**Programmable microcentrifuge for small laboratories**

**Who and why**
- Clinics, teaching labs and mobile blood services spin capillaries and small tubes on one crowded bench. They need one small machine for both.

**What it must spin**
- Twelve glass capillaries, 1.5 x 40 mm.
- Or twelve 1.5 or 2 ml tubes together with four strips of eight 0.2 ml tubes (9 mm pitch). Single 0.5 and 0.2 ml tubes also fit.
- Users change between these without tools.

**Performance**
- Settable from 1,000 to at least 10,000 rpm.
- At least 7,500 g at the outer end of capillaries and 1.5 ml tubes.
- Top speed within 12 s, standstill within 15 s, with any permitted load.
- Stops itself when badly balanced.

**Size and supply**
- Closed: at most 200 x 300 x 130 mm, without the plug.
- At most 2 kg with all accessories, without the adapter.
- Runs from our 24 V, 2.5 A adapter; plug 5.5 x 2.1 mm.

**Safety and handling**
- IEC 61010-2-020, including containment of a burst rotor.
- The lid stays locked until the rotor stands, also in a power cut. Samples can then be recovered with a tool.
- The locked lid resists a 100 N pull at its front edge; the open lid takes a 20 N push there.
- The lid stays open unaided and shuts with one hand, at most 20 N.
- Speed and time are set and read on the unit, with gloves on.

**Environment**
- Indoors, 5 to 40 °C, wiped with 70% ethanol.
- A full load of spilt samples (30 ml) stays off the motor and electronics.

**Volume and supply base**
- 4,000 a year.
- We assemble and test in house. Regular suppliers cover plastics, rubber, castings, sheet metal, machining, springs, glass, printing, electronics and catalogue parts.

**Design reasoning**

**Speed against radius**

The field sets the size. At 10,000 rpm, 7,500 g needs a radius of 67 mm (7,500 x 9.81 / 1,047²). That would fit the width limit, but a disc's stored energy grows with r⁴ω². Compared with a 53 mm radius at 12,000 rpm it holds 1.8 times as much, all of which I must put in within 12 s and contain if the rotor bursts. So I run at 12,000 rpm and put the capillaries' outer ends at 53 mm, which gives 8,530 g. Tube tips come out near 60 mm, about 9,660 g.

One rotor for everything doesn't work. The capillaries lie flat between radii of 13 and 53 mm, and tubes at 45 degrees pass through the same space. I make two rotors that share one seat.

The motor is a bought 40 W brushless type with Hall sensors, 42 x 32 mm, rated for 13,000 rpm. It drives the rotor directly. At top speed 40 W is 32 N mm (40 / 1,257 rad/s).

**A drive that may be out of balance**

A filled capillary weighs about 0.12 g with its centre at 33 mm. Leave one out and the rotor pulls 6 N round the circle 200 times a second. Bolted rigidly, the motor would pass that straight into a light housing. Instead it sits on a 90 mm steel plate, 4 mm thick, on three rubber mounts. The plate adds about 0.2 kg where ballast helps, and the rotor runs above the mounts' main resonance, which I estimate near 650 rpm. An accelerometer on the drive board is to stop a badly loaded run; the model shows that board bare, so the sensor isn't in it yet.

The rotor's seat must not add imbalance. A parallel bore needs play, and 100 g of rotor only 0.05 mm off centre pulls 8 N. I use a cone of 21 mm, 20 degrees a side: it centres without play and is steep enough to let go. An M12 hand nut clamps it. The motor turns anticlockwise, so a rotor that lags tightens the nut. Braking works the other way, and there the clamp's friction has to hold.

The hub is turned from aluminium, with bore, cone and thread cut in one chucking so that they share an axis.

**The two rotors**

The capillary rotor is a polycarbonate disc of 56 mm radius with twelve channels 1.8 mm wide. The capillaries bear on an EPDM ring inside its rim. Their inner ends overhang a recess by 9 mm, so a fingertip can lift them. A clear cover keeps them down and clips under two barbed fingers on the acetal nut.

The tube rotor carries far more mass, so it is glass-filled nylon. It has twelve 11 mm holes at 45 degrees and four tilted rows of eight 6.2 mm holes. A skirt supports the tubes outside, with gussets between them. Polypropylene sleeves adapt the big holes to 0.5 and 0.2 ml tubes.

Both rotors are moulded and gated in the bore, and the gate is then drilled out. On the capillary rotor this keeps a knit line out of the rim. The strip holes are drilled too, because the rows tilt four different ways.

**A lock that needs no current**

A solenoid that holds the lid shut would free it in a power cut with the rotor still turning. So a spring closes the catch, and the solenoid only draws it back at standstill. The lid's striker drops through a slot in the deck, pushes the steel catch aside, and the hook swings through its window. The catch pivots directly under the striker, so pulling on the lid can't turn it. Its hook sits 31 mm above the pivot and swings 7.5 degrees, which moves it 4 mm and clears the striker by about 1 mm.

The catch spring gives 3.7 N fitted (0.57 N/mm x 6.5 mm). Two switches in series, one worked by the striker and one by the catch, must both close before the motor can be driven. In a power cut, a rod pushed up through a tube in the base lifts the catch's tail.

Two torsion springs slightly outweigh the lid, so it starts to rise by itself and stays open at 80 degrees. Halfway, friction may call for a light lift.

**Spills and air**

The ABS bowl has a neck round the motor, 6 mm above its floor. Below that edge it holds about 70 ml, more than twice a full load. A cap on the motor overlaps the neck by 3 mm. Liquid lying on the cap would run down through a plain shaft hole, so a collar 1.5 mm high stands round it. That is all the room between cap and hub, so the hub's underside has a recess 0.8 mm deep to clear the collar, ending 0.7 mm below the set screw. The lid's ring wall presses on a foam gasket round the bowl. Liquid that drips straight through the striker's slot falls into a well that drains under the base. Vents in the base admit cooling air, which leaves under the ring wall at the rear.

**The housing**

A sheet-steel housing has about 0.19 m² of surface. At 1 mm it would weigh 1.5 kg and leave 0.5 kg for everything else. At 4,000 a year, moulding suits: 2.5 mm ABS for shell, base and bowl, with posts, grooves and bosses included. These parts need draft, cored bosses and slides for side openings. The lid is smoked polycarbonate, so that the user can see the rotor stand still.

The console slopes at 45 degrees. Six tactile switches and an LCD sit behind one formed film, so there are no gaps round the keys to clean.

The lock bracket, catch and motor plate are laser-cut and zinc-plated. Gasket, labels and display pane are cut on steel-rule dies. Motor, solenoid, switches, display, mounts, feet, socket and fasteners are bought.

**Putting it together**

Feet, mounts, socket and switch go on the base. The motor on its plate drops onto the mounts, then the drive board, bowl, motor cap and hub follow. The shell is built up separately with panel and lock. Wire loops let it stand clear while it is plugged in; then it is lowered and screwed from below through hollow posts. Gasket, hinge springs, lid and pins follow, and the rotor goes on last.

**Checked against the brief**

- Speed: rated at 12,000 rpm; both ends of the range are to be tested under full load. Field: met at that speed, 8,530 g for capillaries and about 9,660 g for 1.5 ml tubes.
- Run-up in 12 s: estimated at 11.7 s at worst. At the rated 40 W it would take 13.5 s with all 44 places full, 11 to 12 s with twelve 2 ml tubes alone and 4 s with capillaries. So the drive pushes the motor to 46 W during run-up, which brings the worst load to 13.5 x 40 / 46 = 11.7 s; that thin margin, and whether the motor bears the extra heat, are to be tested.
- Standstill in 15 s: estimated at 12.4 s at worst; to be tested.
- Tool-free change: met. Capacity: every place is there, but only about 5 mm is left between the outer edges of the 0.2 ml strips' seats and the lid, so the room for their caps is to be tested.
- Size: met, 180 x 273 x 111 mm including the rear switch.
- Mass: 1.7 kg with both rotors and sleeves but without the guard ring; whether it stays within 2 kg with the ring is open.
- Supply: met at the motor's rated power, 48 W of the adapter's 60 W; the stronger run-up raises this to about 57 W (46 + 8 x 1.15²), so its draw is to be measured. The socket takes the 5.5 x 2.1 mm plug.
- Lock in a power cut: met. Opening only at standstill rests on the controller; to be tested. Recovery with a tool: met, though the unit must be tipped to put the rod in from underneath, and the user must first see that the rotor stands.
- 100 N on the locked lid: this becomes 110 N at the striker, or 7 MPa beside its window and about 25 MPa in the bar below it, taken as a beam simply supported at its ends. The whole path is to be tested.
- 20 N on the open lid: the heels lie only 9 to 10 mm behind the pins, so about 400 N reaches the four ABS ears. To be tested.
- Lid stays open: the springs exceed its weight by calculation. Shutting force: about 12 N estimated. Both to be tested.
- Imbalance stop, gloved use, 5 to 40 °C and ethanol on the stressed polycarbonate: to be tested.
- Spills: the bowl's volume suffices at rest, but the cap's collar holds back only liquid up to 1.5 mm deep on the cap; to be tested, also with the rotor turning. The hinge springs' legs sit in two open 1.6 mm holes through the deck, one of them over the power switch; these must be sealed or drained before release.
- IEC 61010-2-020: missed on containment, which a 2.5 mm ABS bowl can't be trusted to give; the rest is to be tested. A steel guard ring must surround the rotors and reach above the tube rotor's outer edge, which stands 6 mm higher than the bowl and whose corners leave at most 5 mm to the bowl's wall (73.5 - 68.1) for ring and sway. Its thickness, reach and fixing have to be worked out. It must be proved clear of the swaying rotor and by bursting loaded rotors under the locked lid, and may use up most of the 0.3 kg left to the mass limit.

Some weak spots remain. A tilting mode near 2,400 rpm lies inside the speed range, and I expect 0.2 mm of sway there with 0.1 g of imbalance. The sway at the largest imbalance that the stop lets through must be worked out for both rotors, and the mounts changed if the gaps don't allow it. The nut's fingers pass 3.5 mm under the lid, the capillary rotor's tightest gap to the housing. The tube rotor reaches an estimated 29 MPa at its strip holes, against 90 MPa for the material, and needs an overspeed test. That comparison leaves out knit lines at the cored tube holes and fatigue from repeated starts, so the rotor's permitted number of runs has to be worked out too. The gasket is a splash barrier; it doesn't hold aerosols.

I haven't yet put the guard ring or the accelerometer into the model below, and I won't release it until both are in and have been tested, along with the cap's collar, the cure for the spring legs' holes and the 46 W run-up.

design.py (build123d, millimetres) builds the pieces and their assembly, and ends with product, the parts list, where each made piece names the folder of its shop programs. Its other words: bodies: what moves as one, the first standing still; joins: how the copies of a body hold; joints: a tree, each at 0 in the pose drawn; after: joints that move first; holds_by: the pair that keeps a setting, or hand, or load; stops: copies that meet at the end of a range; loops: pins that close a linkage; followers: pushed along until they touch; springs: their two ends; order: each copy with the way it comes from, and how far; show: about six seconds of the product at work; comes_out: pulls right out; along: threaded on before the wire is fixed; beside: lies by the product; prop: only held or worked on; bends: pressed aside as the other moves; limbs: a latch, tab or flap that bends as part of its piece; yearly: how many are made in a year; spec: the ratings, loads, sizes and flows of such a product; aside: pushed off its place meanwhile; harnesses: wires and cables with their ends, holds and runs, cut to length. Part 1 of 2:

FILE: design.py
"""Programmable microcentrifuge, 12,000 rpm, with a capillary rotor fitted and a tube rotor beside it."""
import math
from functools import cache

from build123d import *


# Housing
WIDTH, LENGTH, WALL, DRAFT = 180, 270, 2.5, 1
FLOOR, SEAM, DECK, TOP = 10, 32, 96, 111
SECTIONS = [(SEAM, 0, 24, 25), ((SEAM + TOP) / 2, 3, 22, 30), (TOP, 10.5, 18, 36)]  # height, lean, front and rear corner radius
BAND_DRAFT, BASE_BEVEL, TONGUE_W, TONGUE_H, PLAY = 2, 8, 1.1, 2.5, 0.2
RAMP_Y, EDGE_R = -59, 3
SLOT_W, SLOT_L = 4.6, 14
BOSS_D, PILOT_D, PILOT_L, CLEAR_3, CLEAR_4 = 6.4, 2.3, 9, 3.4, 4.5  # for 2.9 tapping screws, M3 and M4
POST_D, POST_BORE = 10.8, 7  # hollow posts take the screws from below
SHELL_POSTS = [(s * x, y, z) for s in (-1, 1) for x, y, z in ((60, 107, 84.5), (69, -79, 99.5))]
FEET = [(x, y) for x in (-62, 62) for y in (-100, 88)]
FOOT_D, FOOT_SEAT, FOOT_BOSS, FOOT_PILOT = 20, 2.8, (8.2, 11), 3.1  # for 3.9 tapping screws
TIE_MOUNTS, TIE_MOUNT = [(54, 54), (62, -20), (17, -34), (-25, -32)], (12.5, 12.5, 3.2)
WELL, WELL_T, WELL_Z, DRAIN_D = (12, 22), 1.4, 44, 4  # leads what runs through the striker slot out under the base
VENT_L, VENT_W, VENT_PITCH = 28, 2.5, 6  # under the motor and the drive board
INLET_Z, SOCKET_X, ROCKER_X, SOCKET_D, ROCKER_CUT, ROCKER_RIM, ROCKER_WALL = 25, -52, -28, 8, (13.7, 8.5), (15, 10.5), 1.8
REAR = Location((0, LENGTH / 2 - (SEAM - INLET_Z) * math.tan(math.radians(BAND_DRAFT)), INLET_Z), (-90 - BAND_DRAFT, 0, 180))
ROCKER_SEAT = REAR * Pos(ROCKER_X, 0, ROCKER_WALL - WALL)
LABEL_R, LABEL_W, LABEL_FROM, LABEL_ARC, LABEL_T = 87, 9.5, 13, 38, 0.2

# Panel, about the middle key
PANEL_Y, PANEL_Z = -119.5, 74.5
PANEL = Location((0, PANEL_Y, PANEL_Z), (45, 0, 0))
KEY_PITCH, KEY_HOLE, KEY_RISE, KEY_TRAVEL = 22, 11, 0.6, 0.25
KEYS = [*((i * KEY_PITCH, 0, 12.5) for i in range(-2, 3)), (63, 17.5, 15.5)]  # across, up, embossed diameter
OVERLAY_SIDE, OVERLAY_T = [(73.5, -13), (78, 14), (74, 47.5)], 0.3
WINDOW, LCD, LCD_V, LCD_PINS, LCD_PIN_V = (90, 20), (94, 24, 5.6), 22, 6, 11
PANE, PANE_T, PANE_V = (100, 31), 0.5, LCD_V + WALL / 2  # bonded all round behind the overlay's window
PANEL_BOARD, PANEL_BOARD_AT, PANEL_GAP, BOARD_T = (142, 47), (0, 14.5), 6.9, 1.6
PANEL_SCREWS = [(-33, -2), (11, -2), (57, 2), (-56, 31), (57, 31)]
DRIVE_BOARD, DRIVE_Y, DRIVE_Z = (108, 58), -98, 21.5
DRIVE_SCREWS = [(-49, -24), (49, -24), (-49, 24), (49, 4)]

# Chamber and drive
AXIS_Y, OPENING_R = 38, 80
BOWL_R, BOWL_TOP, BOWL_Z, BOWL_LEAN, BOWL_CORNER = 76, 97, 47.5, 2.5, 14
FLANGE_Z, GASKET_T, GASKET_SQUEEZE, GASKET_OVER = 90.5, 5, 1.8, 0.8  # squeezed 27 to 36% by the lid, and 29% between bowl and deck
NECK_R, NECK_Z = 25, 56  # keeps spills out of the base
BOWL_POST_R, MOUNT_R, MOUNT_D, MOUNT_H, MOUNT_PLATE, MOUNT_STUD = 55, 36, 10, 18, 1.5, 10  # soft mounts, so that the rotor runs above their resonance
MOUNT_Z = FLOOR + WALL + 1
PLATE_D, PLATE_T, PLATE_Z = 90, 4, MOUNT_Z + MOUNT_H  # also the ballast
MOTOR_D, MOTOR_L, MOTOR_SCREW_R, JOURNAL_D, SHAFT_D, SHAFT_L, SHAFT_FLAT = 42, 32, 16, 8, 6, 22, 2.5
MOTOR_Z = PLATE_Z + PLATE_T
LEADS_Y, LEADS_Z = AXIS_Y - MOTOR_D / 2 + 0.4, MOTOR_Z + 5
CAP_Z, CAP_R, CAP_H, CAP_T = MOTOR_Z + MOTOR_L, 32, 16.5, 2
CAP_COLLAR, HUB_RECESS = (13, 1.5), (15, 0.8)  # keeps liquid on the cap off the shaft, and clears it: diameter and height
PROBE, PROBE_SEAL = (23, AXIS_Y - 49), 0.8  # its 1 mm rubber washer is squeezed 20%

# Hub and rotors, heights above the foot of the hub's cone
SEAT_Z, HUB_D, COLLAR_H, HUB_H, CONE_H, CONE_ANGLE = 78, 21, 7, 21, 8, 20  # the cone centres the rotor and lets it go
STUD_D, STUD_PITCH, STUD_Z, STUD_RELIEF, SET_SCREW = 12, 1.75, 11, 9.4, (4, 5)  # M12 for the nut, M4 x 5 on the shaft's flat
ROTOR_FLOOR, BOSS_R, BOSS_BORE, NUT_Z = 4, 11.9, 15, 9
NUT_R, NUT_T, NUT_TOP, FINGER_R, FINGER_T, FINGER_W, FINGER_H = 8, 2, 22, 10.8, 1.5, 7, 26.5
BARB, BARB_PRELOAD, BARB_ANGLE, FINGER_TAPER = 0.6, 0.12, 35, 3
DISC_R, DISC_T, RIM_T, CHANNELS, CHANNEL_W, RIB_T, RIB_H, RIB_FROM = 56, 2, 1.5, 12, 1.8, 1.4, 2, 22
CUSHION_R, MOAT = 53, 3  # the capillaries bear on a rubber rim gasket; their inner ends overhang a finger recess
COVER_Z = ROTOR_FLOOR + DISC_T + RIB_H
CAPILLARY_D, CAPILLARY_L = 1.5, 40  # haematocrit capillary 1.5 x 40
COVER_R, COVER_H, GRIP_R, GRIP_BORE, GRIP_Z, LIP_H, WING_R, WING_W, WING_Z = 58, 6, 13.7, 11, 22.5, 1.2, 21, 12, 20
TUBE_HOLES, TUBE_HOLE_D, TUBE_SEAT, LEAD_IN, DISH_R, DISH_H, DISH_T = 12, 11, (13.6, 0.6), 0.5, 26.5, 14, 4  # tube 1.5 and tube 2 holes, at 45 degrees
STRIP_HOLES, STRIP_HOLE_D, STRIP_MOUTH, STRIP_PITCH, STRIP_TILT, STRIP_FROM, LEDGE_T = 8, 6.2, 6.5, 9, 30, 41, 4.2  # tube 0.2 strips, pitch 9
SQUARE, SQUARE_CORNER, SQUARE_TOP = 104, 13, 25
CRADLE, CRADLE_Z = (5, 9), 2.5  # a twelve-sided skirt, so far outside the tubes' axes, bears them past their centres of mass
GUSSET_T, GUSSET_ROOT, GUSSET_R = 3, 4, 49  # gussets between the tubes tie the skirt to the floor
SLEEVE_D, SLEEVE_L, SLEEVE_RIM = 10.8, 18, (13, 1.2)
SLEEVE_BORES = {"0.5": [(8.3, 0), (8.1, 13)], "0.2": [(6.3, 0), (6.1, 8.5), (4, 15.5)]}  # tube 0.5 and tube 0.2 holes: diameter and depth
SHELF_Z = ROTOR_FLOOR + WALL + DISH_H
DISH_FOOT = DISH_R + DISH_H - SHELF_Z + DISH_T * math.sqrt(2)  # the floor pulls at the boss's foot, so that its top stays tight on the cone at speed
TUBE_AT = (DISH_R + DISH_H / 2, SHELF_Z - DISH_H / 2)
STRIP_AT = (STRIP_FROM + 4, SHELF_Z + 4 * math.tan(math.radians(STRIP_TILT)))

# Lid and hinge
LID_T, LID_POSE, LID_OPEN, LID_GAP = 3, 45, 80, 0.6
HINGE_Y, HINGE_Z, FORK_X, KNUCKLE_R, PIN_D, PIN_L, PIN_HEAD = 122, 99.5, 25, 4.2, 3, 24, (4.5, 1)
FORK_GAP, LUG_T, EAR_T, RELIEF, LUG_HOLE, EAR_HOLE = 9.2, 3, 4, 5, PIN_D + PLAY, PIN_D - 0.02
HEEL, HEEL_H, POCKET = 10, 36, 1.1  # the open lid lands on a heel behind each ear
EARS = [x + s * (PIN_L - EAR_T) / 2 for x in (-FORK_X, FORK_X) for s in (-1, 1)]
RING_R, RING_T, RING_LIP = 78.3, 2, 1
OUTLET_Y, OUTLET_Z = 106, BOWL_TOP - 0.4  # the rotor's warm air leaves under the ring wall, away from the user
COIL_WIRE, COIL_R, COIL_TURNS, COIL_PITCH, COIL_LEGS, COIL_FREE = 1, 3.65, 7 + LID_POSE / 360, 1.1, (6, 7), -51  # they just outweigh the lid
COIL_L, ARBOR_L, LEG_WEB = COIL_TURNS * COIL_PITCH, 8, (4.8, 6.3)
HINGE = Axis((0, HINGE_Y, HINGE_Z), (-1, 0, 0))
POSED = Location(HINGE.position, (-LID_POSE, 0, 0)) * Pos(-HINGE.position)
LOCK_Y, STRIKER_T, STRIKER_W, STRIKER_Z, EYE_Z, EYE = -55, 3, 11, 82, 85.5, (5.5, 7)

# Lock
SHEET, BEND_R, CATCH_Z, CATCH_SWING, CATCH_HOLE, RELEASE_X, LATCH_PLAY, THROAT = 2, 2, 55, 7.5, 5.2, -15, 0.5, 3.5
SOLENOID, SOLENOID_AXIS, SOLENOID_Z, SOLENOID_HOLES, SOLENOID_CORE = (39, 28, 24), 13.1, 77, 20, 11.7
PLUNGER_D, PLUNGER_EYE, STROKE, LINK_X, LINK_D = 10, 4.8, 3, 11, 3  # 3 of the solenoid's 10 are used, where it pulls about 13 N against 8
SPRING_D, SPRING_WIRE, SPRING_L, SPRING_FREE, SPRING_X = 12.4, 0.8, 7 + STROKE, 16.5, LINK_X + PLUNGER_EYE
SOLENOID_X = SPRING_X + SPRING_L + SOLENOID[0] / 2
WEB_Y, BRACKET_X, BRACKET_Y, BRACKET_Z, BRACKET_FLANGE = LOCK_Y - SOLENOID_AXIS, (-52, 62), -79, 99.5, 16
BRACKET_SCREWS = [(x, BRACKET_Y) for x in (-10, 18, 52)]
SHELL_RIB, SHELL_RIBS = (1.3, 28, 12), {BRACKET_Z: [(x, BRACKET_Y) for x in (-17, -3, 4, 11, 25)], DECK - 13: [(x, HINGE_Y + 10.5) for x in EARS]}
SWITCH_X, SWITCH_Z, SWITCH_T, SWITCH_HOLES, LEVER_AT = -35.5, 72.4, 10.3, [(-11.1, 5.15), (11.1, -5.15)], (-11.5, 8.2, 5.15)  # microswitch V3
SPACER_D, SPACER_L, STOP_L = 6, 4, 15
STOP_AT = (THROAT - SPACER_D / 2, 74)
SWITCH = Location((SWITCH_X, WEB_Y + SPACER_L + SWITCH_T, SWITCH_Z), (90, 0, 0))
SWITCH_SCREWS = [(SWITCH_X + u, SWITCH_Z + v) for u, v in SWITCH_HOLES]
LOCK_SCREWS = [(0, CATCH_Z), STOP_AT, *SWITCH_SCREWS]
TAIL_X, SENSE_X, SENSE_Z, SENSE_T, SENSE_SPACER, SENSE_HINGE = -28, -33, CATCH_Z - 8.7, 6.4, 10, (-8.6, 7.6, 3.2)  # subminiature microswitch
SENSE, SENSE_HOLES = Location((SENSE_X, WEB_Y + SENSE_SPACER + SENSE_T, SENSE_Z), (90, 0, 0)), (-4.75, 4.75)
SENSE_SCREWS, LOCK_TIE = [(SENSE_X + u, SENSE_Z) for u in SENSE_HOLES], (-15, WEB_Y - SHEET, 56)
SOLENOID_SCREWS = [SOLENOID_X + s * SOLENOID_HOLES / 2 for s in (-1, 1)]

UP, DOWN = (Align.CENTER, Align.CENTER, Align.MIN), (Align.CENTER, Align.CENTER, Align.MAX)
FROM_BELOW, FROM_FRONT, FROM_REAR, ALONG_X = (180, 0, 0), (90, 0, 0), (-90, 0, 0), (0, 90, 0)


def lean(height, angle=DRAFT):
    return height * math.tan(math.radians(angle))


def around(radius, count=3, start=90):
    """Evenly spaced places round the motor's axis."""
    return [(p.position.X, AXIS_Y + p.position.Y) for p in PolarLocations(radius, count, start).local_locations]


BOWL_POSTS = [(x, y, BOWL_Z - PILOT_L) for x, y in around(BOWL_POST_R)]


def turned(*points):
    """A profile of (radius, height) revolved about z."""
    with BuildPart() as body:
        with BuildSketch(Plane.XZ):
            Polygon(*points, align=None)
        revolve(axis=Axis.Z)
    return body.part


def across(*points):
    """A side profile of (y, z) drawn right across the housing."""
    with BuildPart() as body:
        with BuildSketch(Plane.YZ):
            Polygon(*points, align=None)
        extrude(amount=WIDTH, both=True)
    return body.part


@cache
def hull(inset=0):
    """The bulging walls that shell and lid share."""
    with BuildPart() as body:
        for z, step, front, rear in SECTIONS:
            with BuildSketch(Plane.XY.offset(z)) as plan:
                Rectangle(WIDTH - 2 * (step + inset), LENGTH - 2 * (step + inset))
                fillet(plan.vertices().group_by(Axis.Y)[0], front - inset)
                fillet(plan.vertices().group_by(Axis.Y)[-1], rear - inset)
        loft()
    return body.part


@cache
def shell_body(inset=0):
    """The hull cut to deck, ramp, crest and panel."""
    slant, deck, top = inset * math.sqrt(2), DECK - inset, TOP - inset
    ramp = [(RAMP_Y - slant - (z - DECK), z) for z in (deck, top)]
    panel = [(PANEL_Y + slant + z - PANEL_Z, z) for z in (top, 0)]
    with BuildPart() as body:
        add(hull(inset))
        add(across((LENGTH, 0), (LENGTH, deck), *ramp, *panel), mode=Mode.INTERSECT)
    return body.part


def seam_outline(inset):
    with BuildSketch() as plan:
        Rectangle(WIDTH - 2 * inset, LENGTH - 2 * inset)
        fillet(plan.vertices().group_by(Axis.Y)[0], SECTIONS[0][2] - inset)
        fillet(plan.vertices().group_by(Axis.Y)[-1], SECTIONS[0][3] - inset)
    return plan.sketch


def screw_boss():
    """Its seat lies on z = 0, its root above."""
    root = PILOT_L + 0.5
    return turned((PILOT_D / 2, 0), (BOSS_D / 2, 0), (BOSS_D / 2 + lean(root), root), (0, root), (0, PILOT_L), (PILOT_D / 2, PILOT_L))


def overlay_outline(grow=0):
    with BuildSketch() as outline:
        with BuildLine():
            low, mid, high = [(u + grow, v + math.copysign(grow, v)) for u, v in OVERLAY_SIDE]
            Line((0, low[1]), low)
            ThreePointArc(low, mid, high)
            Line(high, (0, high[1]))
            mirror(about=Plane.YZ)
        make_face()
        fillet(outline.vertices().group_by(Axis.Y)[0], 12 + grow)
        fillet(outline.vertices().group_by(Axis.Y)[-1], 5 + grow)
    return outline.sketch


def hinge_ear():
    """Its heel runs out down the rear wall."""
    root = DECK - HINGE_Z - 0.5
    with BuildPart() as ear:
        with BuildSketch(Plane.YZ):
            Polygon((HEEL - 4, root), (HEEL - 1, 0), (HEEL, 0), (HEEL + lean(HEEL_H), -HEEL_H), (KNUCKLE_R, -HEEL_H), (KNUCKLE_R, root), align=None)
        extrude(amount=EAR_T, both=True)
        add(Pos(-HINGE.position) * hull().rotate(HINGE, LID_OPEN), mode=Mode.SUBTRACT)
        with BuildSketch(Plane.YZ):
            Circle(KNUCKLE_R)
            Trapezoid(2 * KNUCKLE_R + 2 * lean(5, 5), 5, 85, align=(Align.CENTER, Align.MAX))
        extrude(amount=EAR_T, both=True)
        with BuildSketch(Plane.XZ):
            Trapezoid(EAR_T + 2 * lean(HEEL_H), 2 * HEEL_H, 90 - DRAFT)
        extrude(amount=2 * HEEL, both=True, mode=Mode.INTERSECT)
        Cylinder(EAR_HOLE / 2, 2 * EAR_T, rotation=ALONG_X, mode=Mode.SUBTRACT)
    return ear.part


def shell_ribs():
    """They take a pull on the lid: over the lock bracket, and under the hinge ears."""
    with BuildPart() as ribs:
        for z, places in SHELL_RIBS.items():
            with BuildSketch(Plane.XY.offset(z)):
                with Locations(*places):
                    Rectangle(*SHELL_RIB[:2])
            extrude(amount=SHELL_RIB[2], taper=-0.6)
        add(shell_body(1), mode=Mode.INTERSECT)
    return ribs.part


def panel_boss():
    """Its seat is parallel to the panel and its sides are upright, so that it draws with the core."""
    reach = (PANEL_GAP - WALL) * math.sqrt(0.5)
    with BuildPart() as boss:
        with BuildSketch(Plane.XY.offset(-BOSS_D)):
            with Locations((0, -reach / 2)):
                RectangleRounded(BOSS_D - 1, reach + 4, 2)
        extrude(amount=3 * BOSS_D, taper=-DRAFT)
        with Locations(Rot(PANEL.orientation)):
            Box(30, 30, PANEL_GAP - 2, align=UP, mode=Mode.INTERSECT)
    return boss.part


@cache
def shell_moulding():
    with BuildPart() as shell:
        add(shell_body())
        panel = shell.faces().filter_by(Plane(PANEL))[0]
        crest = shell.faces().sort_by(Axis.Z)[-1]
        fillet(panel.edges() + crest.edges().sort_by(SortBy.LENGTH)[:2], EDGE_R)
        with Locations(*[(x, HINGE_Y, HINGE_Z) for x in EARS]):
            add(hinge_ear())
        add(shell_body(WALL), mode=Mode.SUBTRACT)
        with Locations((0, AXIS_Y)):  # outer wall of the gasket's groove
            add(turned((OPENING_R + 0.1, FLANGE_Z + PLAY), (OPENING_R + 1.5, FLANGE_Z + PLAY), (OPENING_R + 1.6, DECK - WALL), (OPENING_R, DECK - WALL)))
        with BuildSketch(Plane.XY.offset(SEAM)):  # rebate for the base's tongue
            add(seam_outline(WALL - TONGUE_W - PLAY))
        extrude(amount=TONGUE_H + PLAY, taper=BAND_DRAFT, mode=Mode.SUBTRACT)
        with BuildSketch(Plane.XY.offset(DECK - WALL)):  # chamber and striker slot
            with Locations((0, AXIS_Y)):
                Circle(OPENING_R)
            with Locations((0, LOCK_Y - 0.5)):
                RectangleRounded(SLOT_W, SLOT_L, 1)
        extrude(amount=8, taper=-DRAFT, mode=Mode.SUBTRACT)
        with Locations((-FORK_X, HINGE_Y, DECK), (FORK_X, HINGE_Y, DECK)):  # pockets for coils and lugs, and holes for the springs' legs
            Box(FORK_GAP, 5, POCKET, align=DOWN, mode=Mode.SUBTRACT)
            with Locations((0, 2)), GridLocations(FORK_GAP + LUG_T - 0.2, 0, 2, 1):
                Box(LUG_T + 0.8, 10.5, POCKET, align=DOWN, mode=Mode.SUBTRACT)
            with Locations((-COIL_L / 2, COIL_R - 0.3)):
                Cylinder(COIL_WIRE / 2 + 0.3, WALL + 0.5, align=DOWN, mode=Mode.SUBTRACT)
        add(shell_ribs())
        with Locations(*SHELL_POSTS, *[(x, y, BRACKET_Z) for x, y in BRACKET_SCREWS]):
            add(screw_boss())
        with BuildSketch(Plane(PANEL)):  # openings under the overlay, cut in the line of draw
            with Locations((0, PANE_V)):
                RectangleRounded(LCD[0] + 1, LCD[1] + WALL + 1, 1)
            with Locations(*[key[:2] for key in KEYS]):
                Circle(KEY_HOLE / 2)
        extrude(amount=2 * WALL, dir=(0, 0, -1), mode=Mode.SUBTRACT)
        with Locations(*[(PANEL * Pos(u, v, -PANEL_GAP)).position for u, v in PANEL_SCREWS]):
            add(panel_boss())
        with BuildSketch(Plane(PANEL)):
            add(overlay_outline(PLAY))
        extrude(amount=-OVERLAY_T, mode=Mode.SUBTRACT)
        with BuildSketch(Plane(PANEL).offset(-OVERLAY_T)):
            with Locations((0, PANE_V + PANE_T / 2)):
                RectangleRounded(PANE[0] + 2 * PLAY, PANE[1] + PANE_T + 2 * PLAY, 1)
        extrude(amount=PANE_T * math.sqrt(2), dir=(0, 0, -1), mode=Mode.SUBTRACT)
    return shell.part


def make_shell():
    with BuildPart() as shell:
        add(shell_moulding())
        with Locations(PANEL), Locations(*PANEL_SCREWS):
            Hole(PILOT_D / 2, PANEL_GAP)
    return shell.part


def base_body(inset=0):
    knee = FLOOR + BASE_BEVEL + 0.4 * inset
    step = lean(SEAM - knee, BAND_DRAFT) + inset
    with BuildPart() as body:
        for z, back in ((FLOOR + inset, step + knee - FLOOR - inset), (knee, step), (SEAM, inset)):
            with BuildSketch(Plane.XY.offset(z)):
                add(seam_outline(back))
        loft(ruled=True)
    return body.part


def post(diameter, top, bottom):
    return turned((0, bottom), (diameter / 2 + lean(top - bottom), bottom), (diameter / 2, top), (0, top))


def make_base():
    with BuildPart() as base:
        add(base_body())
        with BuildSketch(Plane.XY.offset(SEAM)):
            add(seam_outline(WALL - TONGUE_W))
            add(seam_outline(WALL), mode=Mode.SUBTRACT)
        extrude(amount=TONGUE_H)
        add(base_body(WALL), mode=Mode.SUBTRACT)
        for x, y, z in SHELL_POSTS + BOWL_POSTS:
            with Locations((x, y)):
                add(post(POST_D, z, FLOOR + 1))
                add(post(POST_BORE, z - WALL, FLOOR), mode=Mode.SUBTRACT)
                Cylinder(CLEAR_3 / 2 + 0.1, z, align=UP, mode=Mode.SUBTRACT)
        with Locations((RELEASE_X, LOCK_Y)):  # guides a rod to the catch's tail in a power cut
            add(post(8, CATCH_Z - 9, FLOOR + 1))
            add(post(4.5, CATCH_Z - 9, FLOOR), mode=Mode.SUBTRACT)
        with BuildSketch(Plane.XY.offset(WELL_Z)):
            with Locations((0, LOCK_Y)):
                RectangleRounded(*WELL, 4)
        extrude(amount=FLOOR + WALL - WELL_Z, taper=-0.6)
        with BuildSketch(Plane.XY.offset(WELL_Z)):
            with Locations((0, LOCK_Y)):
                RectangleRounded(*(side - 2 * WELL_T for side in WELL), 4 - WELL_T)
        extrude(amount=FLOOR + WALL - WELL_Z, taper=0.6, mode=Mode.SUBTRACT)
        with Locations((0, LOCK_Y, FLOOR)):
            Cylinder(DRAIN_D / 2, WALL, align=UP, mode=Mode.SUBTRACT)
        with Locations(*[Location((x, DRIVE_Y + y, DRIVE_Z), FROM_BELOW) for x, y in DRIVE_SCREWS]):
            add(screw_boss())
        with Locations(*FEET):
            add(post(FOOT_BOSS[0], FLOOR + FOOT_BOSS[1], FLOOR + 1))
            Cylinder(FOOT_PILOT / 2, FLOOR + FOOT_BOSS[1], align=UP, mode=Mode.SUBTRACT)
        with Locations(*around(MOUNT_R)):
            add(post(MOUNT_D, MOUNT_Z, FLOOR + 1))
            Cylinder(CLEAR_4 / 2, MOUNT_Z, align=UP, mode=Mode.SUBTRACT)
        with BuildSketch(Plane.XY.offset(FLOOR)):
            with Locations((0, AXIS_Y), (0, DRIVE_Y)), GridLocations(VENT_PITCH, 0, 8, 1):
                SlotOverall(VENT_L, VENT_W, rotation=90)
        extrude(amount=WALL, mode=Mode.SUBTRACT)
        with BuildSketch(Plane(REAR)):
            with Locations((SOCKET_X, 0)):
                Circle(SOCKET_D / 2 + 0.1)
            with Locations((ROCKER_X, 0)):
                Rectangle(*ROCKER_CUT)
        extrude(amount=WALL + 1, both=True, mode=Mode.SUBTRACT)
        with Locations(ROCKER_SEAT):  # the rocker switch snaps into walls up to 2
            Box(*(side + 2 * PLAY for side in ROCKER_RIM), WALL, align=UP, mode=Mode.SUBTRACT)
    return base.part


def bowl_body(inset=0):
    with BuildPart() as body:
        add(turned((0, BOWL_Z + inset), (BOWL_R - BOWL_LEAN - inset, BOWL_Z + inset), (BOWL_R - inset, BOWL_TOP), (0, BOWL_TOP)))
        fillet(body.edges().sort_by(Axis.Z)[0], BOWL_CORNER - inset)
    return body.part


def make_bowl():
    under, edge = FLANGE_Z - 2, OPENING_R - PLAY
    with BuildPart() as bowl:
        add(bowl_body())
        add(turned((0, under), (edge, under), (edge, FLANGE_Z), (BOWL_R + 0.1, FLANGE_Z), (BOWL_R, BOWL_TOP), (0, BOWL_TOP)))
        add(bowl_body(WALL), mode=Mode.SUBTRACT)
        fillet(bowl.edges().group_by(Axis.Z)[-1], 0.8)
        add(post(2 * NECK_R + 4, NECK_Z, BOWL_Z + 1))
        add(post(2 * NECK_R, NECK_Z, BOWL_Z), mode=Mode.SUBTRACT)
        with Locations((0, -AXIS_Y)):
            with Locations(*BOWL_POSTS):
                add(screw_boss())
            with Locations((*PROBE, BOWL_Z)):
                Cylinder(2.1, WALL, align=UP, mode=Mode.SUBTRACT)
    return bowl.part


def make_ring(outside, bore, height):
    with BuildPart() as ring:
        Cylinder(outside / 2, height, align=UP)
        Hole(bore / 2)
    return ring.part


def make_gasket():
    return make_ring(2 * (OPENING_R + GASKET_OVER), 2 * (BOWL_R - GASKET_OVER), GASKET_T)


def make_motor_cap():
    with BuildPart() as cap:
        add(post(2 * CAP_R, CAP_T, CAP_T - CAP_H))
        fillet(cap.edges().sort_by(Axis.Z)[-1], 6)
        offset(amount=-CAP_T, openings=cap.faces().sort_by(Axis.Z)[0])
        add(post(CAP_COLLAR[0], CAP_T + CAP_COLLAR[1], CAP_T - 1))
        Hole(JOURNAL_D / 2 + 1)
        with PolarLocations(MOTOR_SCREW_R, 2):
            Hole(CLEAR_3 / 2)
    return cap.part


def lid_lugs():
    rise = TOP - LID_T + 0.5 - HINGE_Z
    with BuildPart() as lugs:
        with BuildSketch(Plane.YZ):
            with Locations((HINGE_Y, HINGE_Z)):
                Circle(KNUCKLE_R)
                Polygon((KNUCKLE_R, 0), (KNUCKLE_R + 0.1, RELIEF), (2, rise), (-14, rise), (-14, 2), (-KNUCKLE_R, 0), align=None)
                Circle(LUG_HOLE / 2, mode=Mode.SUBTRACT)
        extrude(amount=2 * FORK_X, both=True)
        with BuildSketch(Plane.XZ.offset(-HINGE_Y)):
            with Locations((-FORK_X, HINGE_Z), (FORK_X, HINGE_Z)), GridLocations(FORK_GAP + LUG_T, 0, 2, 1):
                Trapezoid(LUG_T + 2 * lean(rise, 0.6), 2 * rise, 89.4, rotation=180)
        extrude(amount=20, both=True, mode=Mode.INTERSECT)
        with BuildSketch(Plane.XY.offset(HINGE_Z + COIL_R + COIL_WIRE / 2)):  # the springs' legs lie flat under these webs
            with Locations((0, HINGE_Y - sum(LEG_WEB) / 2)), GridLocations(2 * FORK_X, 0, 2, 1):
                Rectangle(FORK_GAP + LUG_T, LEG_WEB[1] - LEG_WEB[0])
        extrude(amount=rise - COIL_R, taper=-DRAFT)
        with Locations((0, AXIS_Y)):
            Cylinder(RING_R, TOP, align=UP, mode=Mode.SUBTRACT)
    return lugs.part


def striker():
    root = TOP - LID_T
    with BuildPart() as tongue:
        with BuildSketch(Plane.XY.offset(STRIKER_Z)):
            Rectangle(STRIKER_T - 0.2, STRIKER_W)
        extrude(amount=root - STRIKER_Z, taper=-0.6)
        chamfer(tongue.edges().group_by(Axis.Z)[0], 0.6)
        with Locations((0, 0, EYE_Z)):
            Box(2 * STRIKER_T, *EYE, align=UP, mode=Mode.SUBTRACT)
        with BuildSketch(Plane.XY.offset(root)):  # web to the ring wall; it meets the deck before the lid switch bottoms
            Rectangle(RING_T, AXIS_Y - RING_R - LOCK_Y, align=(Align.CENTER, Align.MIN))
        extrude(amount=DECK + PLAY - root, taper=DRAFT)
    return tongue.part


def lid_rim():
    """The lid's lower edge in side view, from front to rear."""
    ramp = RAMP_Y + LID_GAP
    return [(ramp - (TOP - 1.2 - DECK), TOP - 1.2), (ramp, DECK), (HINGE_Y - 14, DECK), (HINGE_Y - 8, HINGE_Z + RELIEF), (LENGTH, HINGE_Z + RELIEF)]


def make_lid():
    ceiling, lip, rim = TOP - LID_T, FLANGE_Z + GASKET_T - GASKET_SQUEEZE, lid_rim()
    with BuildPart() as lid:
        add(hull())
        fillet(lid.edges().group_by(Axis.Z)[-1], 1)
        add(across(*rim, (LENGTH, TOP + 1), (rim[0][0] + 0.1, TOP + 1)), mode=Mode.INTERSECT)
        add(hull(WALL).split(Plane.XY.offset(ceiling), Keep.BOTTOM), mode=Mode.SUBTRACT)
        with Locations((0, AXIS_Y)):
            wall = [(RING_LIP / 2, lip), (RING_T / 2 - lean(ceiling - DECK), DECK), (RING_T / 2, ceiling)]
            add(turned(*[(RING_R + half, z) for half, z in wall], *[(RING_R - half, z) for half, z in reversed(wall)]))
        with BuildSketch(Plane.YZ):  # air outlet
            Polygon((OUTLET_Y - 3, lip), (HINGE_Y, lip), (HINGE_Y, OUTLET_Z), (OUTLET_Y, OUTLET_Z), align=None)
        extrude(amount=2 * FORK_X, both=True, mode=Mode.SUBTRACT)
        add(lid_lugs())
        with Locations((0, LOCK_Y)):
            add(striker())
    return lid.part


def hinge_pin_profile():
    (head, high), r = PIN_HEAD, PIN_D / 2
    return [(0, -PIN_L), (r - 0.3, -PIN_L), (r, 0.6 - PIN_L), (r, 0), (head / 2, 0), (head / 2, high - 0.3), (head / 2 - 0.3, high), (0, high)]


def make_hinge_pin():
    """Knurled under its head, where it bites into the outer ear."""
    return turned(*hinge_pin_profile())


def make_hinge_spring():
    with BuildPart() as spring:
        with BuildLine():
            coil = Helix(COIL_PITCH, COIL_L, COIL_R)
            leg = Line(coil @ 0 - (0, COIL_LEGS[0]), coil @ 0)
            Line(coil @ 1, coil @ 1 + Vector(0, COIL_LEGS[1]).rotate(Axis.Z, LID_POSE))
        with BuildSketch(Plane(leg @ 0, z_dir=leg % 0)):
            Circle(COIL_WIRE / 2)
        sweep()
    return spring.part


def hub_profile():
    """Radius and height from the collar's underside to the stud's end."""
    r, stud, relief = HUB_D / 2, STUD_D / 2, STUD_RELIEF / 2
    return [(r, -COLLAR_H), (r, 0), (r - lean(CONE_H, CONE_ANGLE), CONE_H), (relief, CONE_H), (relief, STUD_Z), (stud, STUD_Z), (stud, HUB_H - stud + relief), (relief, HUB_H)]


def make_hub():
    """It stands on the shaft's shoulder; the set screw weighs what its hole and the flat take away."""
    with BuildPart() as hub:
        add(turned((0, -COLLAR_H), *hub_profile(), (0, HUB_H)))
        land, recess, top = JOURNAL_D / 2, HUB_RECESS[0] / 2, HUB_RECESS[1] - COLLAR_H
        add(turned((land, -COLLAR_H), (recess, -COLLAR_H), (recess, top), (land, top)), mode=Mode.SUBTRACT)
        Hole(SHAFT_D / 2)
        with Locations(Location((0, 0, -COLLAR_H / 2), ALONG_X)):
            Cylinder(SET_SCREW[0] / 2, HUB_D, align=UP, mode=Mode.SUBTRACT)
    return hub.part


def barb_z(radius):
    """The height of the barbs' sloping underside, which bears on the cover's lip."""
    return GRIP_Z + lean(radius - GRIP_BORE - BARB_PRELOAD, 90 - BARB_ANGLE)


def finger_band():
    with BuildPart() as band:
        with BuildSketch(Plane.XY.offset(NUT_Z)):
            Rectangle(FINGER_W, 3 * FINGER_R)
        extrude(amount=FINGER_H, taper=FINGER_TAPER)
    return band.part


def make_rotor_nut():
    """Clamps either rotor on the hub's cone. The motor runs anticlockwise, so a lagging rotor tightens it, and speed spreads its fingers over the cover."""
    root, inner, neck, crest = NUT_Z + NUT_T, FINGER_R - FINGER_T, FINGER_R + 0.1, GRIP_BORE + BARB
    peak = barb_z(crest)
    with BuildPart() as nut:
        add(turned((inner, root), (FINGER_R, root), (neck, barb_z(neck)), (crest, peak), (crest, peak + 0.3), (neck - 0.2, peak + 2.3), (neck - 0.3, FINGER_H), (inner + 0.3, FINGER_H)))
        add(finger_band(), mode=Mode.INTERSECT)
        with Locations((0, 0, NUT_Z)):
            Cylinder(FINGER_R, NUT_T, align=UP)
        add(post(2 * NUT_R, NUT_TOP, root))
        with BuildSketch(Plane.XY.offset(root)):  # ribs for finger and thumb
            with PolarLocations(0, 2), PolarLocations(FINGER_R - 2.1, 3, -35, 105):
                SlotOverall(4, 1.8)
        extrude(amount=NUT_TOP - 1 - root, taper=DRAFT)
        with Locations(Location((0, 0, NUT_Z), FROM_BELOW)):
            CounterBoreHole(STUD_D / 2, STUD_D / 2 + 0.3, STUD_Z - NUT_Z)
    return nut.part


def rotor_boss():
    """Its bore seats on the hub's cone at any angle, and the nut bears on its top."""
    mouth, bore = HUB_D / 2, BOSS_BORE / 2
    return turned((mouth, 0), (BOSS_R + 0.1, 0), (BOSS_R + 0.1, ROTOR_FLOOR - 1), (BOSS_R, NUT_Z - 0.3), (BOSS_R - 0.3, NUT_Z), (bore, NUT_Z), (bore, lean(mouth - bore, 90 - CONE_ANGLE)))


def make_capillary_rotor():
    floor, rim, step = ROTOR_FLOOR + DISC_T, DISC_R - RIM_T, RIB_FROM + DISC_T
    with BuildPart() as rotor:
        add(turned((BOSS_R - 1, ROTOR_FLOOR - MOAT), (step - 1, ROTOR_FLOOR - MOAT), (step, ROTOR_FLOOR), (DISC_R, ROTOR_FLOOR), (DISC_R - 0.1, COVER_Z), (rim, COVER_Z), (rim, floor),
                   (RIB_FROM, floor), (RIB_FROM - 1, floor - MOAT), (BOSS_R - 1, floor - MOAT)))
        with BuildSketch(Plane.XY.offset(floor)):
            Circle(RIB_FROM + RIB_T)  # throttles the air under the cover, which is then drawn down at speed
            with PolarLocations(0, CHANNELS):  # two ribs to each capillary
                Rectangle(CUSHION_R - PLAY, CHANNEL_W + 2 * RIB_T, align=(Align.MIN, Align.CENTER))
                Rectangle(CUSHION_R, CHANNEL_W, align=(Align.MIN, Align.CENTER), mode=Mode.SUBTRACT)
            Circle(RIB_FROM, mode=Mode.SUBTRACT)
        extrude(amount=RIB_H)
        with BuildSketch(Plane.XY.offset(ROTOR_FLOOR)):  # stiffeners between the channels
            with PolarLocations((RIB_FROM + CUSHION_R) / 2, CHANNELS, 180 / CHANNELS):
                SlotOverall(CUSHION_R - RIB_FROM, RIB_T)
        extrude(amount=-RIB_H)
        add(rotor_boss())
    return rotor.part


def make_rim_gasket():
    return make_ring(2 * (DISC_R - RIM_T + PLAY), 2 * CUSHION_R, RIB_H)


def wing_room():
    """The opening under each wing of the cover's grip."""
    with BuildPart() as room:
        with BuildSketch(Plane.XY.offset(COVER_Z)):
            SlotOverall(2 * WING_R + 2, WING_W + 2)
        extrude(amount=WING_Z - COVER_Z, taper=3)
        add(turned((0, COVER_Z), (GRIP_R - 0.4, COVER_Z), (GRIP_R - 0.2, WING_Z), (0, WING_Z)), mode=Mode.SUBTRACT)
    return room.part


def make_rotor_cover():
    """Centred on the rotor's boss; its lip clicks under the nut's barbs any way round."""
    top = COVER_Z + DISC_T
    with BuildPart() as cover:
        add(turned((0, COVER_Z), (DISC_R + 0.5, COVER_Z), (DISC_R + 0.6, top - COVER_H), (COVER_R + 0.1, top - COVER_H), (COVER_R, top),
                   (GRIP_R + 0.2, top), (GRIP_R, GRIP_Z), (0, GRIP_Z)))
        fillet(cover.edges().filter_by(GeomType.CIRCLE).sort_by(SortBy.RADIUS)[-2], 1)
        fillet(cover.edges().sort_by(Axis.Z)[-1], 0.4)
        with BuildSketch(Plane.XY.offset(WING_Z)):
            SlotOverall(2 * WING_R, WING_W)
        extrude(amount=DISC_T, taper=10)
        add(wing_room(), mode=Mode.SUBTRACT)
        add(turned((0, COVER_Z), (BOSS_R + 0.12, COVER_Z), (GRIP_BORE + BARB + 0.15, GRIP_Z - LIP_H - 0.7), (GRIP_BORE, GRIP_Z - LIP_H), (GRIP_BORE, GRIP_Z), (0, GRIP_Z)), mode=Mode.SUBTRACT)
    return cover.part


def ledge_room(depth=0):
    """The room above the tube rotor's four strip ledges, sunk by depth."""
    knee = STRIP_FROM + lean(depth, STRIP_TILT / 2)
    with BuildPart() as room:
        for half, rise in ((DISH_R, lean(DISH_R - knee, 0.6)), (knee, 0), (knee + 20, lean(20, STRIP_TILT))):
            with BuildSketch(Plane.XY.offset(SHELF_Z - depth + rise)):
                Rectangle(2 * half, 2 * half)
        loft(ruled=True)
    return room.part


def dish(depth=0):
    """The room above the tube rotor's floor and cone, sunk by depth."""
    r, z, rise = DISH_FOOT - lean(DISH_T - depth, 22.5), DISH_T - depth, SHELF_Z - DISH_T
    return turned((0, z), (r, z), (r + rise, z + rise), (0, z + rise))


def cradle_radius(offset, z):
    return sum(TUBE_AT) + offset * math.sqrt(2) - z


def cradle(offset):
    """A pyramid whose twelve edges run beside the tubes, so far outside their axes."""
    with BuildPart() as pyramid:
        for z in (CRADLE_Z, SHELF_Z - 1):
            with BuildSketch(Plane.XY.offset(z)):
                RegularPolygon(cradle_radius(offset, z), TUBE_HOLES, rotation=180 / TUBE_HOLES)
        loft(ruled=True)
    return pyramid.part


def cradle_pocket():
    """The room round one tube, between the skirt and two gussets."""
    half = 180 / TUBE_HOLES
    with BuildPart() as pocket:
        for z in (0, SHELF_Z - 1):
            with BuildSketch(Plane.XY.offset(z)) as plan:
                RegularPolygon(cradle_radius(CRADLE[0], z), TUBE_HOLES)
                with Locations(((GUSSET_T / 2 + lean(z)) / math.sin(math.radians(half)), 0)):
                    Polygon((0, 0), (SQUARE, -lean(SQUARE, half)), (SQUARE, lean(SQUARE, half)), align=None, mode=Mode.INTERSECT)
                fillet(plan.vertices().group_by(Axis.X)[1], GUSSET_ROOT)
        loft(ruled=True)
    return pocket.part


def tube_seats():
    """The flat seats of the tubes' rims."""
    return [spoke * Location((0, 0, TUBE_AT[1]), (0, -45, 0)) * Pos(0, 0, -TUBE_SEAT[1]) for spoke in PolarLocations(TUBE_AT[0], TUBE_HOLES, 180 / TUBE_HOLES).local_locations]


def strip_places():
    """The mouths of the four rows."""
    row = [Location((0, (i - (STRIP_HOLES - 1) / 2) * STRIP_PITCH, STRIP_AT[1]), (0, -STRIP_TILT, 0)) for i in range(STRIP_HOLES)]
    return [side * mouth for side in PolarLocations(STRIP_AT[0], 4).local_locations for mouth in row]


def tube_rotor_moulding():
    seat, r = TUBE_SEAT[0], TUBE_HOLE_D / 2
    with BuildPart() as rotor:
        with BuildSketch():
            RectangleRounded(SQUARE, SQUARE, SQUARE_CORNER)
        extrude(amount=SQUARE_TOP)
        add(ledge_room(LEDGE_T), mode=Mode.INTERSECT)
        with BuildPart() as skirt:
            add(cradle(CRADLE[1]))
            chamfer(skirt.edges().group_by(Axis.Z)[0], 3)
            Cone(DISH_FOOT, GUSSET_R, CRADLE_Z, align=UP)
            with PolarLocations(0, TUBE_HOLES, 180 / TUBE_HOLES):
                add(cradle_pocket(), mode=Mode.SUBTRACT)
        add(dish(DISH_T))
        add([dish(), ledge_room()], mode=Mode.SUBTRACT)
        Hole(BOSS_R - 1)
        with Locations(*tube_seats()):
            add(turned((0, -DISH_R), (r, -DISH_R), (r, -LEAD_IN), (r + LEAD_IN / 2, 0), (seat / 2, 0), (seat / 2 + 1.7, 1.6), (0, 1.6)), mode=Mode.SUBTRACT)
        add(rotor_boss())
    return rotor.part


def make_tube_rotor():
    with BuildPart() as rotor:
        add(tube_rotor_moulding())
        with Locations(*strip_places()):
            CounterSinkHole(STRIP_HOLE_D / 2, STRIP_MOUTH / 2, LEDGE_T + 1, 90)
    return rotor.part


def make_sleeve(size):
    """Fits a smaller tube to a tube 1.5 hole. Its mouth lies on z = 0."""
    (rim, high), bore = SLEEVE_RIM, [(d / 2, max(z, LEAD_IN)) for d, z in SLEEVE_BORES[size]]
    end = high + SLEEVE_L
    return turned((bore[0][0] + LEAD_IN / 2, 0), *bore, (bore[-1][0] - 0.05, end), (SLEEVE_D / 2 - lean(SLEEVE_L, 0.5), end), (SLEEVE_D / 2, high), (rim / 2, high), (rim / 2, 0))


def make_overlay():
    with BuildPart() as overlay:
        with BuildSketch():
            add(overlay_outline())
            with Locations((0, LCD_V)):
                RectangleRounded(*WINDOW, 1.2, mode=Mode.SUBTRACT)
        extrude(amount=OVERLAY_T)
        for u, v, d in KEYS:
            for z, mode in ((OVERLAY_T, Mode.ADD), (0, Mode.SUBTRACT)):
                with Locations((u, v, z)):
                    Cone(d / 2 + KEY_RISE, d / 2, KEY_RISE, align=UP, mode=mode)
    return overlay.part


def make_display_pane():
    with BuildPart() as pane:
        with BuildSketch():
            RectangleRounded(*PANE, 1.5)
        extrude(amount=PANE_T)
    return pane.part


def make_label():
    with BuildPart() as label:
        with BuildSketch(Plane.XZ):
            with Locations((LABEL_R, 0)):
                Rectangle(LABEL_W, LABEL_T, align=Align.MIN)
        revolve(axis=Axis.Z, revolution_arc=LABEL_ARC)
    return label.part


def make_motor_plate():
    with BuildPart() as plate:
        Cylinder(PLATE_D / 2, PLATE_T, align=UP)
        for radius, start in ((MOUNT_R, 90), (MOTOR_SCREW_R, 90)):
            with PolarLocations(radius, 3, start):
                Hole(CLEAR_4 / 2)
    return plate.part


def bracket_outline(top):
    """The lock bracket's web as (x, z), up to the height given."""
    (left, right), low, step = BRACKET_X, CATCH_Z - 7, SOLENOID_Z - SOLENOID[1] / 2
    with BuildSketch() as web:
        Polygon((left, SENSE_Z - 4), (TAIL_X + 4, SENSE_Z - 4), (TAIL_X + 10, low), (6, low), (18, step), (right, step), (right, top), (left, top), align=None)
        fillet(web.vertices().sort_by(Axis.Y)[:6], 3)
    return web.sketch


def make_lock_bracket():
    with BuildPart() as bracket:
        with BuildSketch(Plane.YZ) as section:
            with Locations((WEB_Y, BRACKET_Z)):
                Rectangle(SHEET, BRACKET_Z, align=Align.MAX)
                Rectangle(BRACKET_FLANGE, SHEET, align=Align.MAX)
            for inside, radius in ((0, BEND_R + SHEET), (SHEET, BEND_R)):
                fillet(section.vertices().sort_by_distance((WEB_Y - inside, BRACKET_Z - inside))[0], radius)
        extrude(amount=WIDTH, both=True)
        with BuildSketch(Plane.XZ):
            add(bracket_outline(TOP))
            for places, d in ((LOCK_SCREWS, 3), (SENSE_SCREWS, 2), ([(x, SOLENOID_Z) for x in SOLENOID_SCREWS], CLEAR_3)):
                with Locations(*places):
                    Circle(d / 2, mode=Mode.SUBTRACT)
        extrude(amount=LENGTH, mode=Mode.INTERSECT)
        with Locations(*[(x, y, BRACKET_Z) for x, y in BRACKET_SCREWS]):
            Hole(CLEAR_3 / 2)
    return bracket.part


def make_catch():
    """About its pivot, which lies under the striker, so that the lid's pull can't turn it. Its tail presses the catch switch only when the hook is home."""
    hook, link, tip, back = EYE_Z + LATCH_PLAY - CATCH_Z, SOLENOID_Z - CATCH_Z, -STRIKER_T / 2, LINK_X + 3.5
    with BuildPart() as catch:
        with BuildSketch() as outline:
            Polygon((RELEASE_X - 3.5, -6), (-8, -6), (0, -8), (7, -6), (back, link - 6), (back, link + 2.5), (10, hook + 6), (tip + 4, hook + 6), (tip, hook + 1.2), (tip, hook),
                    (THROAT, hook), (THROAT, 11), (-6, 4), (TAIL_X, 4), (TAIL_X, 0), (RELEASE_X - 5, 0), align=None)
            fillet(outline.vertices(), 0.5)
            Circle(CATCH_HOLE / 2, mode=Mode.SUBTRACT)
            with Locations((LINK_X, link + 1)):
                SlotCenterToCenter(3, LINK_D + 0.3, rotation=90, mode=Mode.SUBTRACT)
        extrude(amount=SHEET)
    return catch.part


def pivot_profile():
    shoulder, journal = SOLENOID_AXIS - SHEET / 2 - 0.15, CATCH_HOLE / 2 - 0.1
    return [(4, 0), (4, shoulder), (journal, shoulder), (journal, shoulder + SHEET + 0.3)]


def make_catch_pivot():
    with BuildPart() as pivot:
        add(turned((0, 0), *pivot_profile(), (0, pivot_profile()[-1][1])))
        Hole(1.6)
    return pivot.part


def bare_board(size, middle, screws):
    with BuildPart() as board:
        with BuildSketch():
            with Locations(middle):
                Rectangle(*size)
            with Locations(*screws):
                Circle(1.6, mode=Mode.SUBTRACT)
        extrude(amount=BOARD_T)
    return board.part


def make_drive_board():
    return bare_board(DRIVE_BOARD, (0, 0), DRIVE_SCREWS)


def make_panel_board():
    with BuildPart() as board:
        add(bare_board(PANEL_BOARD, PANEL_BOARD_AT, PANEL_SCREWS))
        with Locations((0, LCD_V + LCD_PIN_V)), GridLocations(2.54, 0, LCD_PINS, 1):
            Hole(0.5)
    return board.part


# Bought parts
def make_screw(d, length):
    head, high = {2: (4, 1.6), 2.9: (5.5, 2.4), 3: (5.6, 2.4), 3.9: (7.4, 3.2), 4: (8, 3.1)}[d]
    with BuildPart() as screw:
        Cylinder(head / 2, high, align=UP)
        fillet(screw.edges().sort_by(Axis.Z)[-1], high / 2)
        Cylinder(d / 2, length, align=DOWN)
        with Locations((0, 0, high)), PolarLocations(0, 2, angular_range=180):
            Box(d, d / 5, high, mode=Mode.SUBTRACT)
    return screw.part


def make_nut(d, flats, high):
    with BuildPart() as nut:
        with BuildSketch():
            RegularPolygon(flats / 2, 6, major_radius=False)
            Circle(d / 2, mode=Mode.SUBTRACT)
        extrude(amount=high)
    return nut.part


def make_pin(d, length):
    with BuildPart() as pin:
        Cylinder(d / 2, length, align=UP)
        chamfer(pin.edges().filter_by(GeomType.CIRCLE), d / 10)
    return pin.part

def make_set_screw():
    with BuildPart() as screw:
        with Locations((0, 0, -SET_SCREW[1])):
            add(make_pin(*SET_SCREW))
        with BuildSketch():
            RegularPolygon(1, 6, major_radius=False)
        extrude(amount=-2, mode=Mode.SUBTRACT)
    return screw.part


def make_foot():
    return turned((2.15, 0), (2.15, -FOOT_SEAT), (4.5, -FOOT_SEAT), (4.5, -FLOOR), (FOOT_D / 2 - 1.5, -FLOOR), (FOOT_D / 2, 0))


def make_tie_mount():
    with BuildPart() as mount:
        Box(*TIE_MOUNT[:2], 1, align=UP)
        Box(4, 7, TIE_MOUNT[2], align=UP)
        with Locations((0, 0, 1)):
            Box(4, 3.2, 1.3, align=UP, mode=Mode.SUBTRACT)
    return mount.part


def make_mount_plate():
    return turned((0, -MOUNT_STUD), (2, -MOUNT_STUD), (2, 0), (MOUNT_D / 2, 0), (MOUNT_D / 2, MOUNT_PLATE), (0, MOUNT_PLATE))


def make_mount_rubber():
    with BuildPart() as rubber:
        with Locations((0, 0, MOUNT_H / 2)):
            Cylinder(MOUNT_D / 2, MOUNT_H - 2 * MOUNT_PLATE)
    return rubber.part


def make_motor():
    with BuildPart() as motor:
        Cylinder(MOTOR_D / 2, MOTOR_L, align=UP)
        with PolarLocations(MOTOR_SCREW_R, 3, 90):
            Hole(2, 6)
        with Locations((0, 0, MOTOR_L)):
            Hole(JOURNAL_D / 2 + 0.03, MOTOR_L - 3)
            with PolarLocations(MOTOR_SCREW_R, 2):
                Hole(1.5, 6)
    return motor.part


def make_motor_shaft():
    shoulder = SEAT_Z - COLLAR_H - MOTOR_Z
    with BuildPart() as shaft:
        with Locations((0, 0, 3.2)):
            add(make_pin(SHAFT_D - 0.01, MOTOR_L + SHAFT_L - 3.2))
            Cylinder(JOURNAL_D / 2, shoulder - 3.2, align=UP)
        with Locations((SHAFT_FLAT + 1, 0, shoulder + COLLAR_H / 2)):
            Box(2, SHAFT_D, COLLAR_H - 2, mode=Mode.SUBTRACT)
    return shaft.part


def make_solenoid():
    """Its axis is x, its base lies toward -y."""
    long, wide, high = SOLENOID
    with BuildPart() as frame:
        with Locations((0, high / 2 - SOLENOID_AXIS, 0)):
            Box(long, high, wide)
            with Locations((0, 1.6, 0)):
                Box(long - 3.2, high, wide, mode=Mode.SUBTRACT)
        Cylinder(10.5, long, rotation=ALONG_X)
        with Locations((-SOLENOID_CORE, 0, 0)):
            Cylinder(PLUNGER_D / 2 + 0.1, long, rotation=ALONG_X, mode=Mode.SUBTRACT)
        Cylinder(1.6, long, rotation=ALONG_X, mode=Mode.SUBTRACT)
        with Locations((0, -SOLENOID_AXIS, 0)), GridLocations(SOLENOID_HOLES, 0, 2, 1):
            Cylinder(1.5, 4, rotation=FROM_FRONT, mode=Mode.SUBTRACT)
    return frame.part


def make_plunger():
    """Along z from its eye, with the spring's collar and the push pin."""
    r, collar, end = PLUNGER_D / 2, PLUNGER_EYE - 0.6, SOLENOID_X + SOLENOID[0] / 2 - SOLENOID_CORE - STROKE - LINK_X
    with BuildPart() as plunger:
        add(turned((0, -collar), (r, -collar), (r, collar), (r + 1.6, collar), (r + 1.6, PLUNGER_EYE), (r, PLUNGER_EYE), (r, end), (0, end)))
        Cylinder(1.5, end + SOLENOID_CORE + 11, align=UP)
        with Locations((0, 0, -collar)):
            Box(PLUNGER_D, 3, 8, align=UP, mode=Mode.SUBTRACT)
        Cylinder(LINK_D / 2, PLUNGER_D, rotation=FROM_FRONT, mode=Mode.SUBTRACT)
    return plunger.part


def make_link_pin():
    with BuildPart() as pin:
        add(make_ring(LINK_D, LINK_D - 1.2, PLUNGER_D))
        Box(LINK_D, 0.4, PLUNGER_D, align=(Align.MIN, Align.CENTER, Align.MIN), mode=Mode.SUBTRACT)
    return pin.part


def make_catch_spring():
    return make_ring(SPRING_D, SPRING_D - 2 * SPRING_WIRE, SPRING_L)


def make_lid_switch():
    with BuildPart() as case:
        Box(27.8, 15.9, SWITCH_T, align=UP)
        with Locations(*SWITCH_HOLES):
            Hole(1.55)
        with Locations(LEVER_AT):
            Cylinder(0.8, 8.3, mode=Mode.SUBTRACT)
        with Locations(Location((-9, -11.95, SWITCH_T / 2), 90), *[(17.9, v, SWITCH_T / 2) for v in (4.5, -1.5)]):  # common, closed, open
            Box(8, 0.5, 4.8)
    return case.part


def make_switch_lever():
    with BuildPart() as lever:
        with Locations(Location(LEVER_AT, (0, 0, 6.9))):
            Cylinder(0.7, 8.1)
            with Locations((25, 0.65)):
                Box(50, 0.5, 4.4)
    return lever.part


def make_catch_switch():
    with BuildPart() as case:
        with Locations((0, 2.2)):
            Box(19.8, 10.2, SENSE_T, align=UP)
        with Locations(*[(u, 0) for u in SENSE_HOLES]):
            Hole(1.18)
        with Locations(SENSE_HINGE):
            Cylinder(0.65, 3.8, mode=Mode.SUBTRACT)
        with Locations(*[(u, -6.1, SENSE_T / 2) for u in (-8, 0.8, 8)]):  # common, open, closed
            Box(0.5, 6.4, 3.2)
    return case.part


def make_catch_switch_lever():
    with BuildPart() as lever:
        with Locations(Location(SENSE_HINGE, (0, 0, 3.4))):
            Cylinder(0.6, 3.6)
            with Locations((8, 0)):
                Box(16, 0.3, 3.6)
    return lever.part


def make_display():
    with BuildPart() as display:
        Box(*LCD, align=UP)
        with Locations((0, LCD_PIN_V)), GridLocations(2.54, 0, LCD_PINS, 1):
            Cylinder(0.35, 3, align=DOWN)
    return display.part


def make_key_switch():
    with BuildPart() as body:
        Box(6, 6, 3.5, align=UP)
        with GridLocations(0, 4.5, 1, 2):
            Box(9, 0.7, 0.3, align=UP)
        with Locations((0, 0, 3.5)):
            Hole(1.8, 0.8 + KEY_TRAVEL)
    return body.part


def make_socket():
    with BuildPart() as socket:
        add(turned((0, -9), (SOCKET_D / 2, -9), (SOCKET_D / 2, 0), (5, 0), (5, 2), (2.9, 2), (2.9, -7.5), (1, -7.5), (1, 1), (0, 1)))  # barrel plug 5.5 x 2.1
        with Locations((0, 0, -9)), GridLocations(5, 0, 2, 1):
            Box(0.4, 2.2, 4, align=DOWN)
    return socket.part


def make_power_switch():
    long, wide = ROCKER_CUT
    with BuildPart() as housing:
        Box(*ROCKER_RIM, 1.5, align=UP)
        Box(long - PLAY, wide - PLAY, 10.5, align=DOWN)
        with BuildSketch(Plane.XZ):  # snap wedges
            with Locations((0, -ROCKER_WALL - 2.5)):
                Trapezoid(long + 1, 5, 80, rotation=180)
        extrude(amount=2, both=True)
        Box(11.4, 6.8, 5, mode=Mode.SUBTRACT)
        with Locations((0, 0, -10.5), (5, 0, -10.5)):
            Box(0.5, 2.8, 6, align=DOWN)
    return housing.part


def make_rocker():
    with BuildPart() as rocker:
        with BuildSketch(Plane.XZ):
            Polygon((-5, -1), (5, -1), (5, 2.6), (0, 1.6), (-5, 2.6), align=None, rotation=11)
        extrude(amount=3.35, both=True)
    return rocker.part


if __name__ == "__main__":
    tapping, m4, hinge_pin, mount_plate = make_screw(2.9, 9.5), make_screw(4, 8), make_hinge_pin(), make_mount_plate()
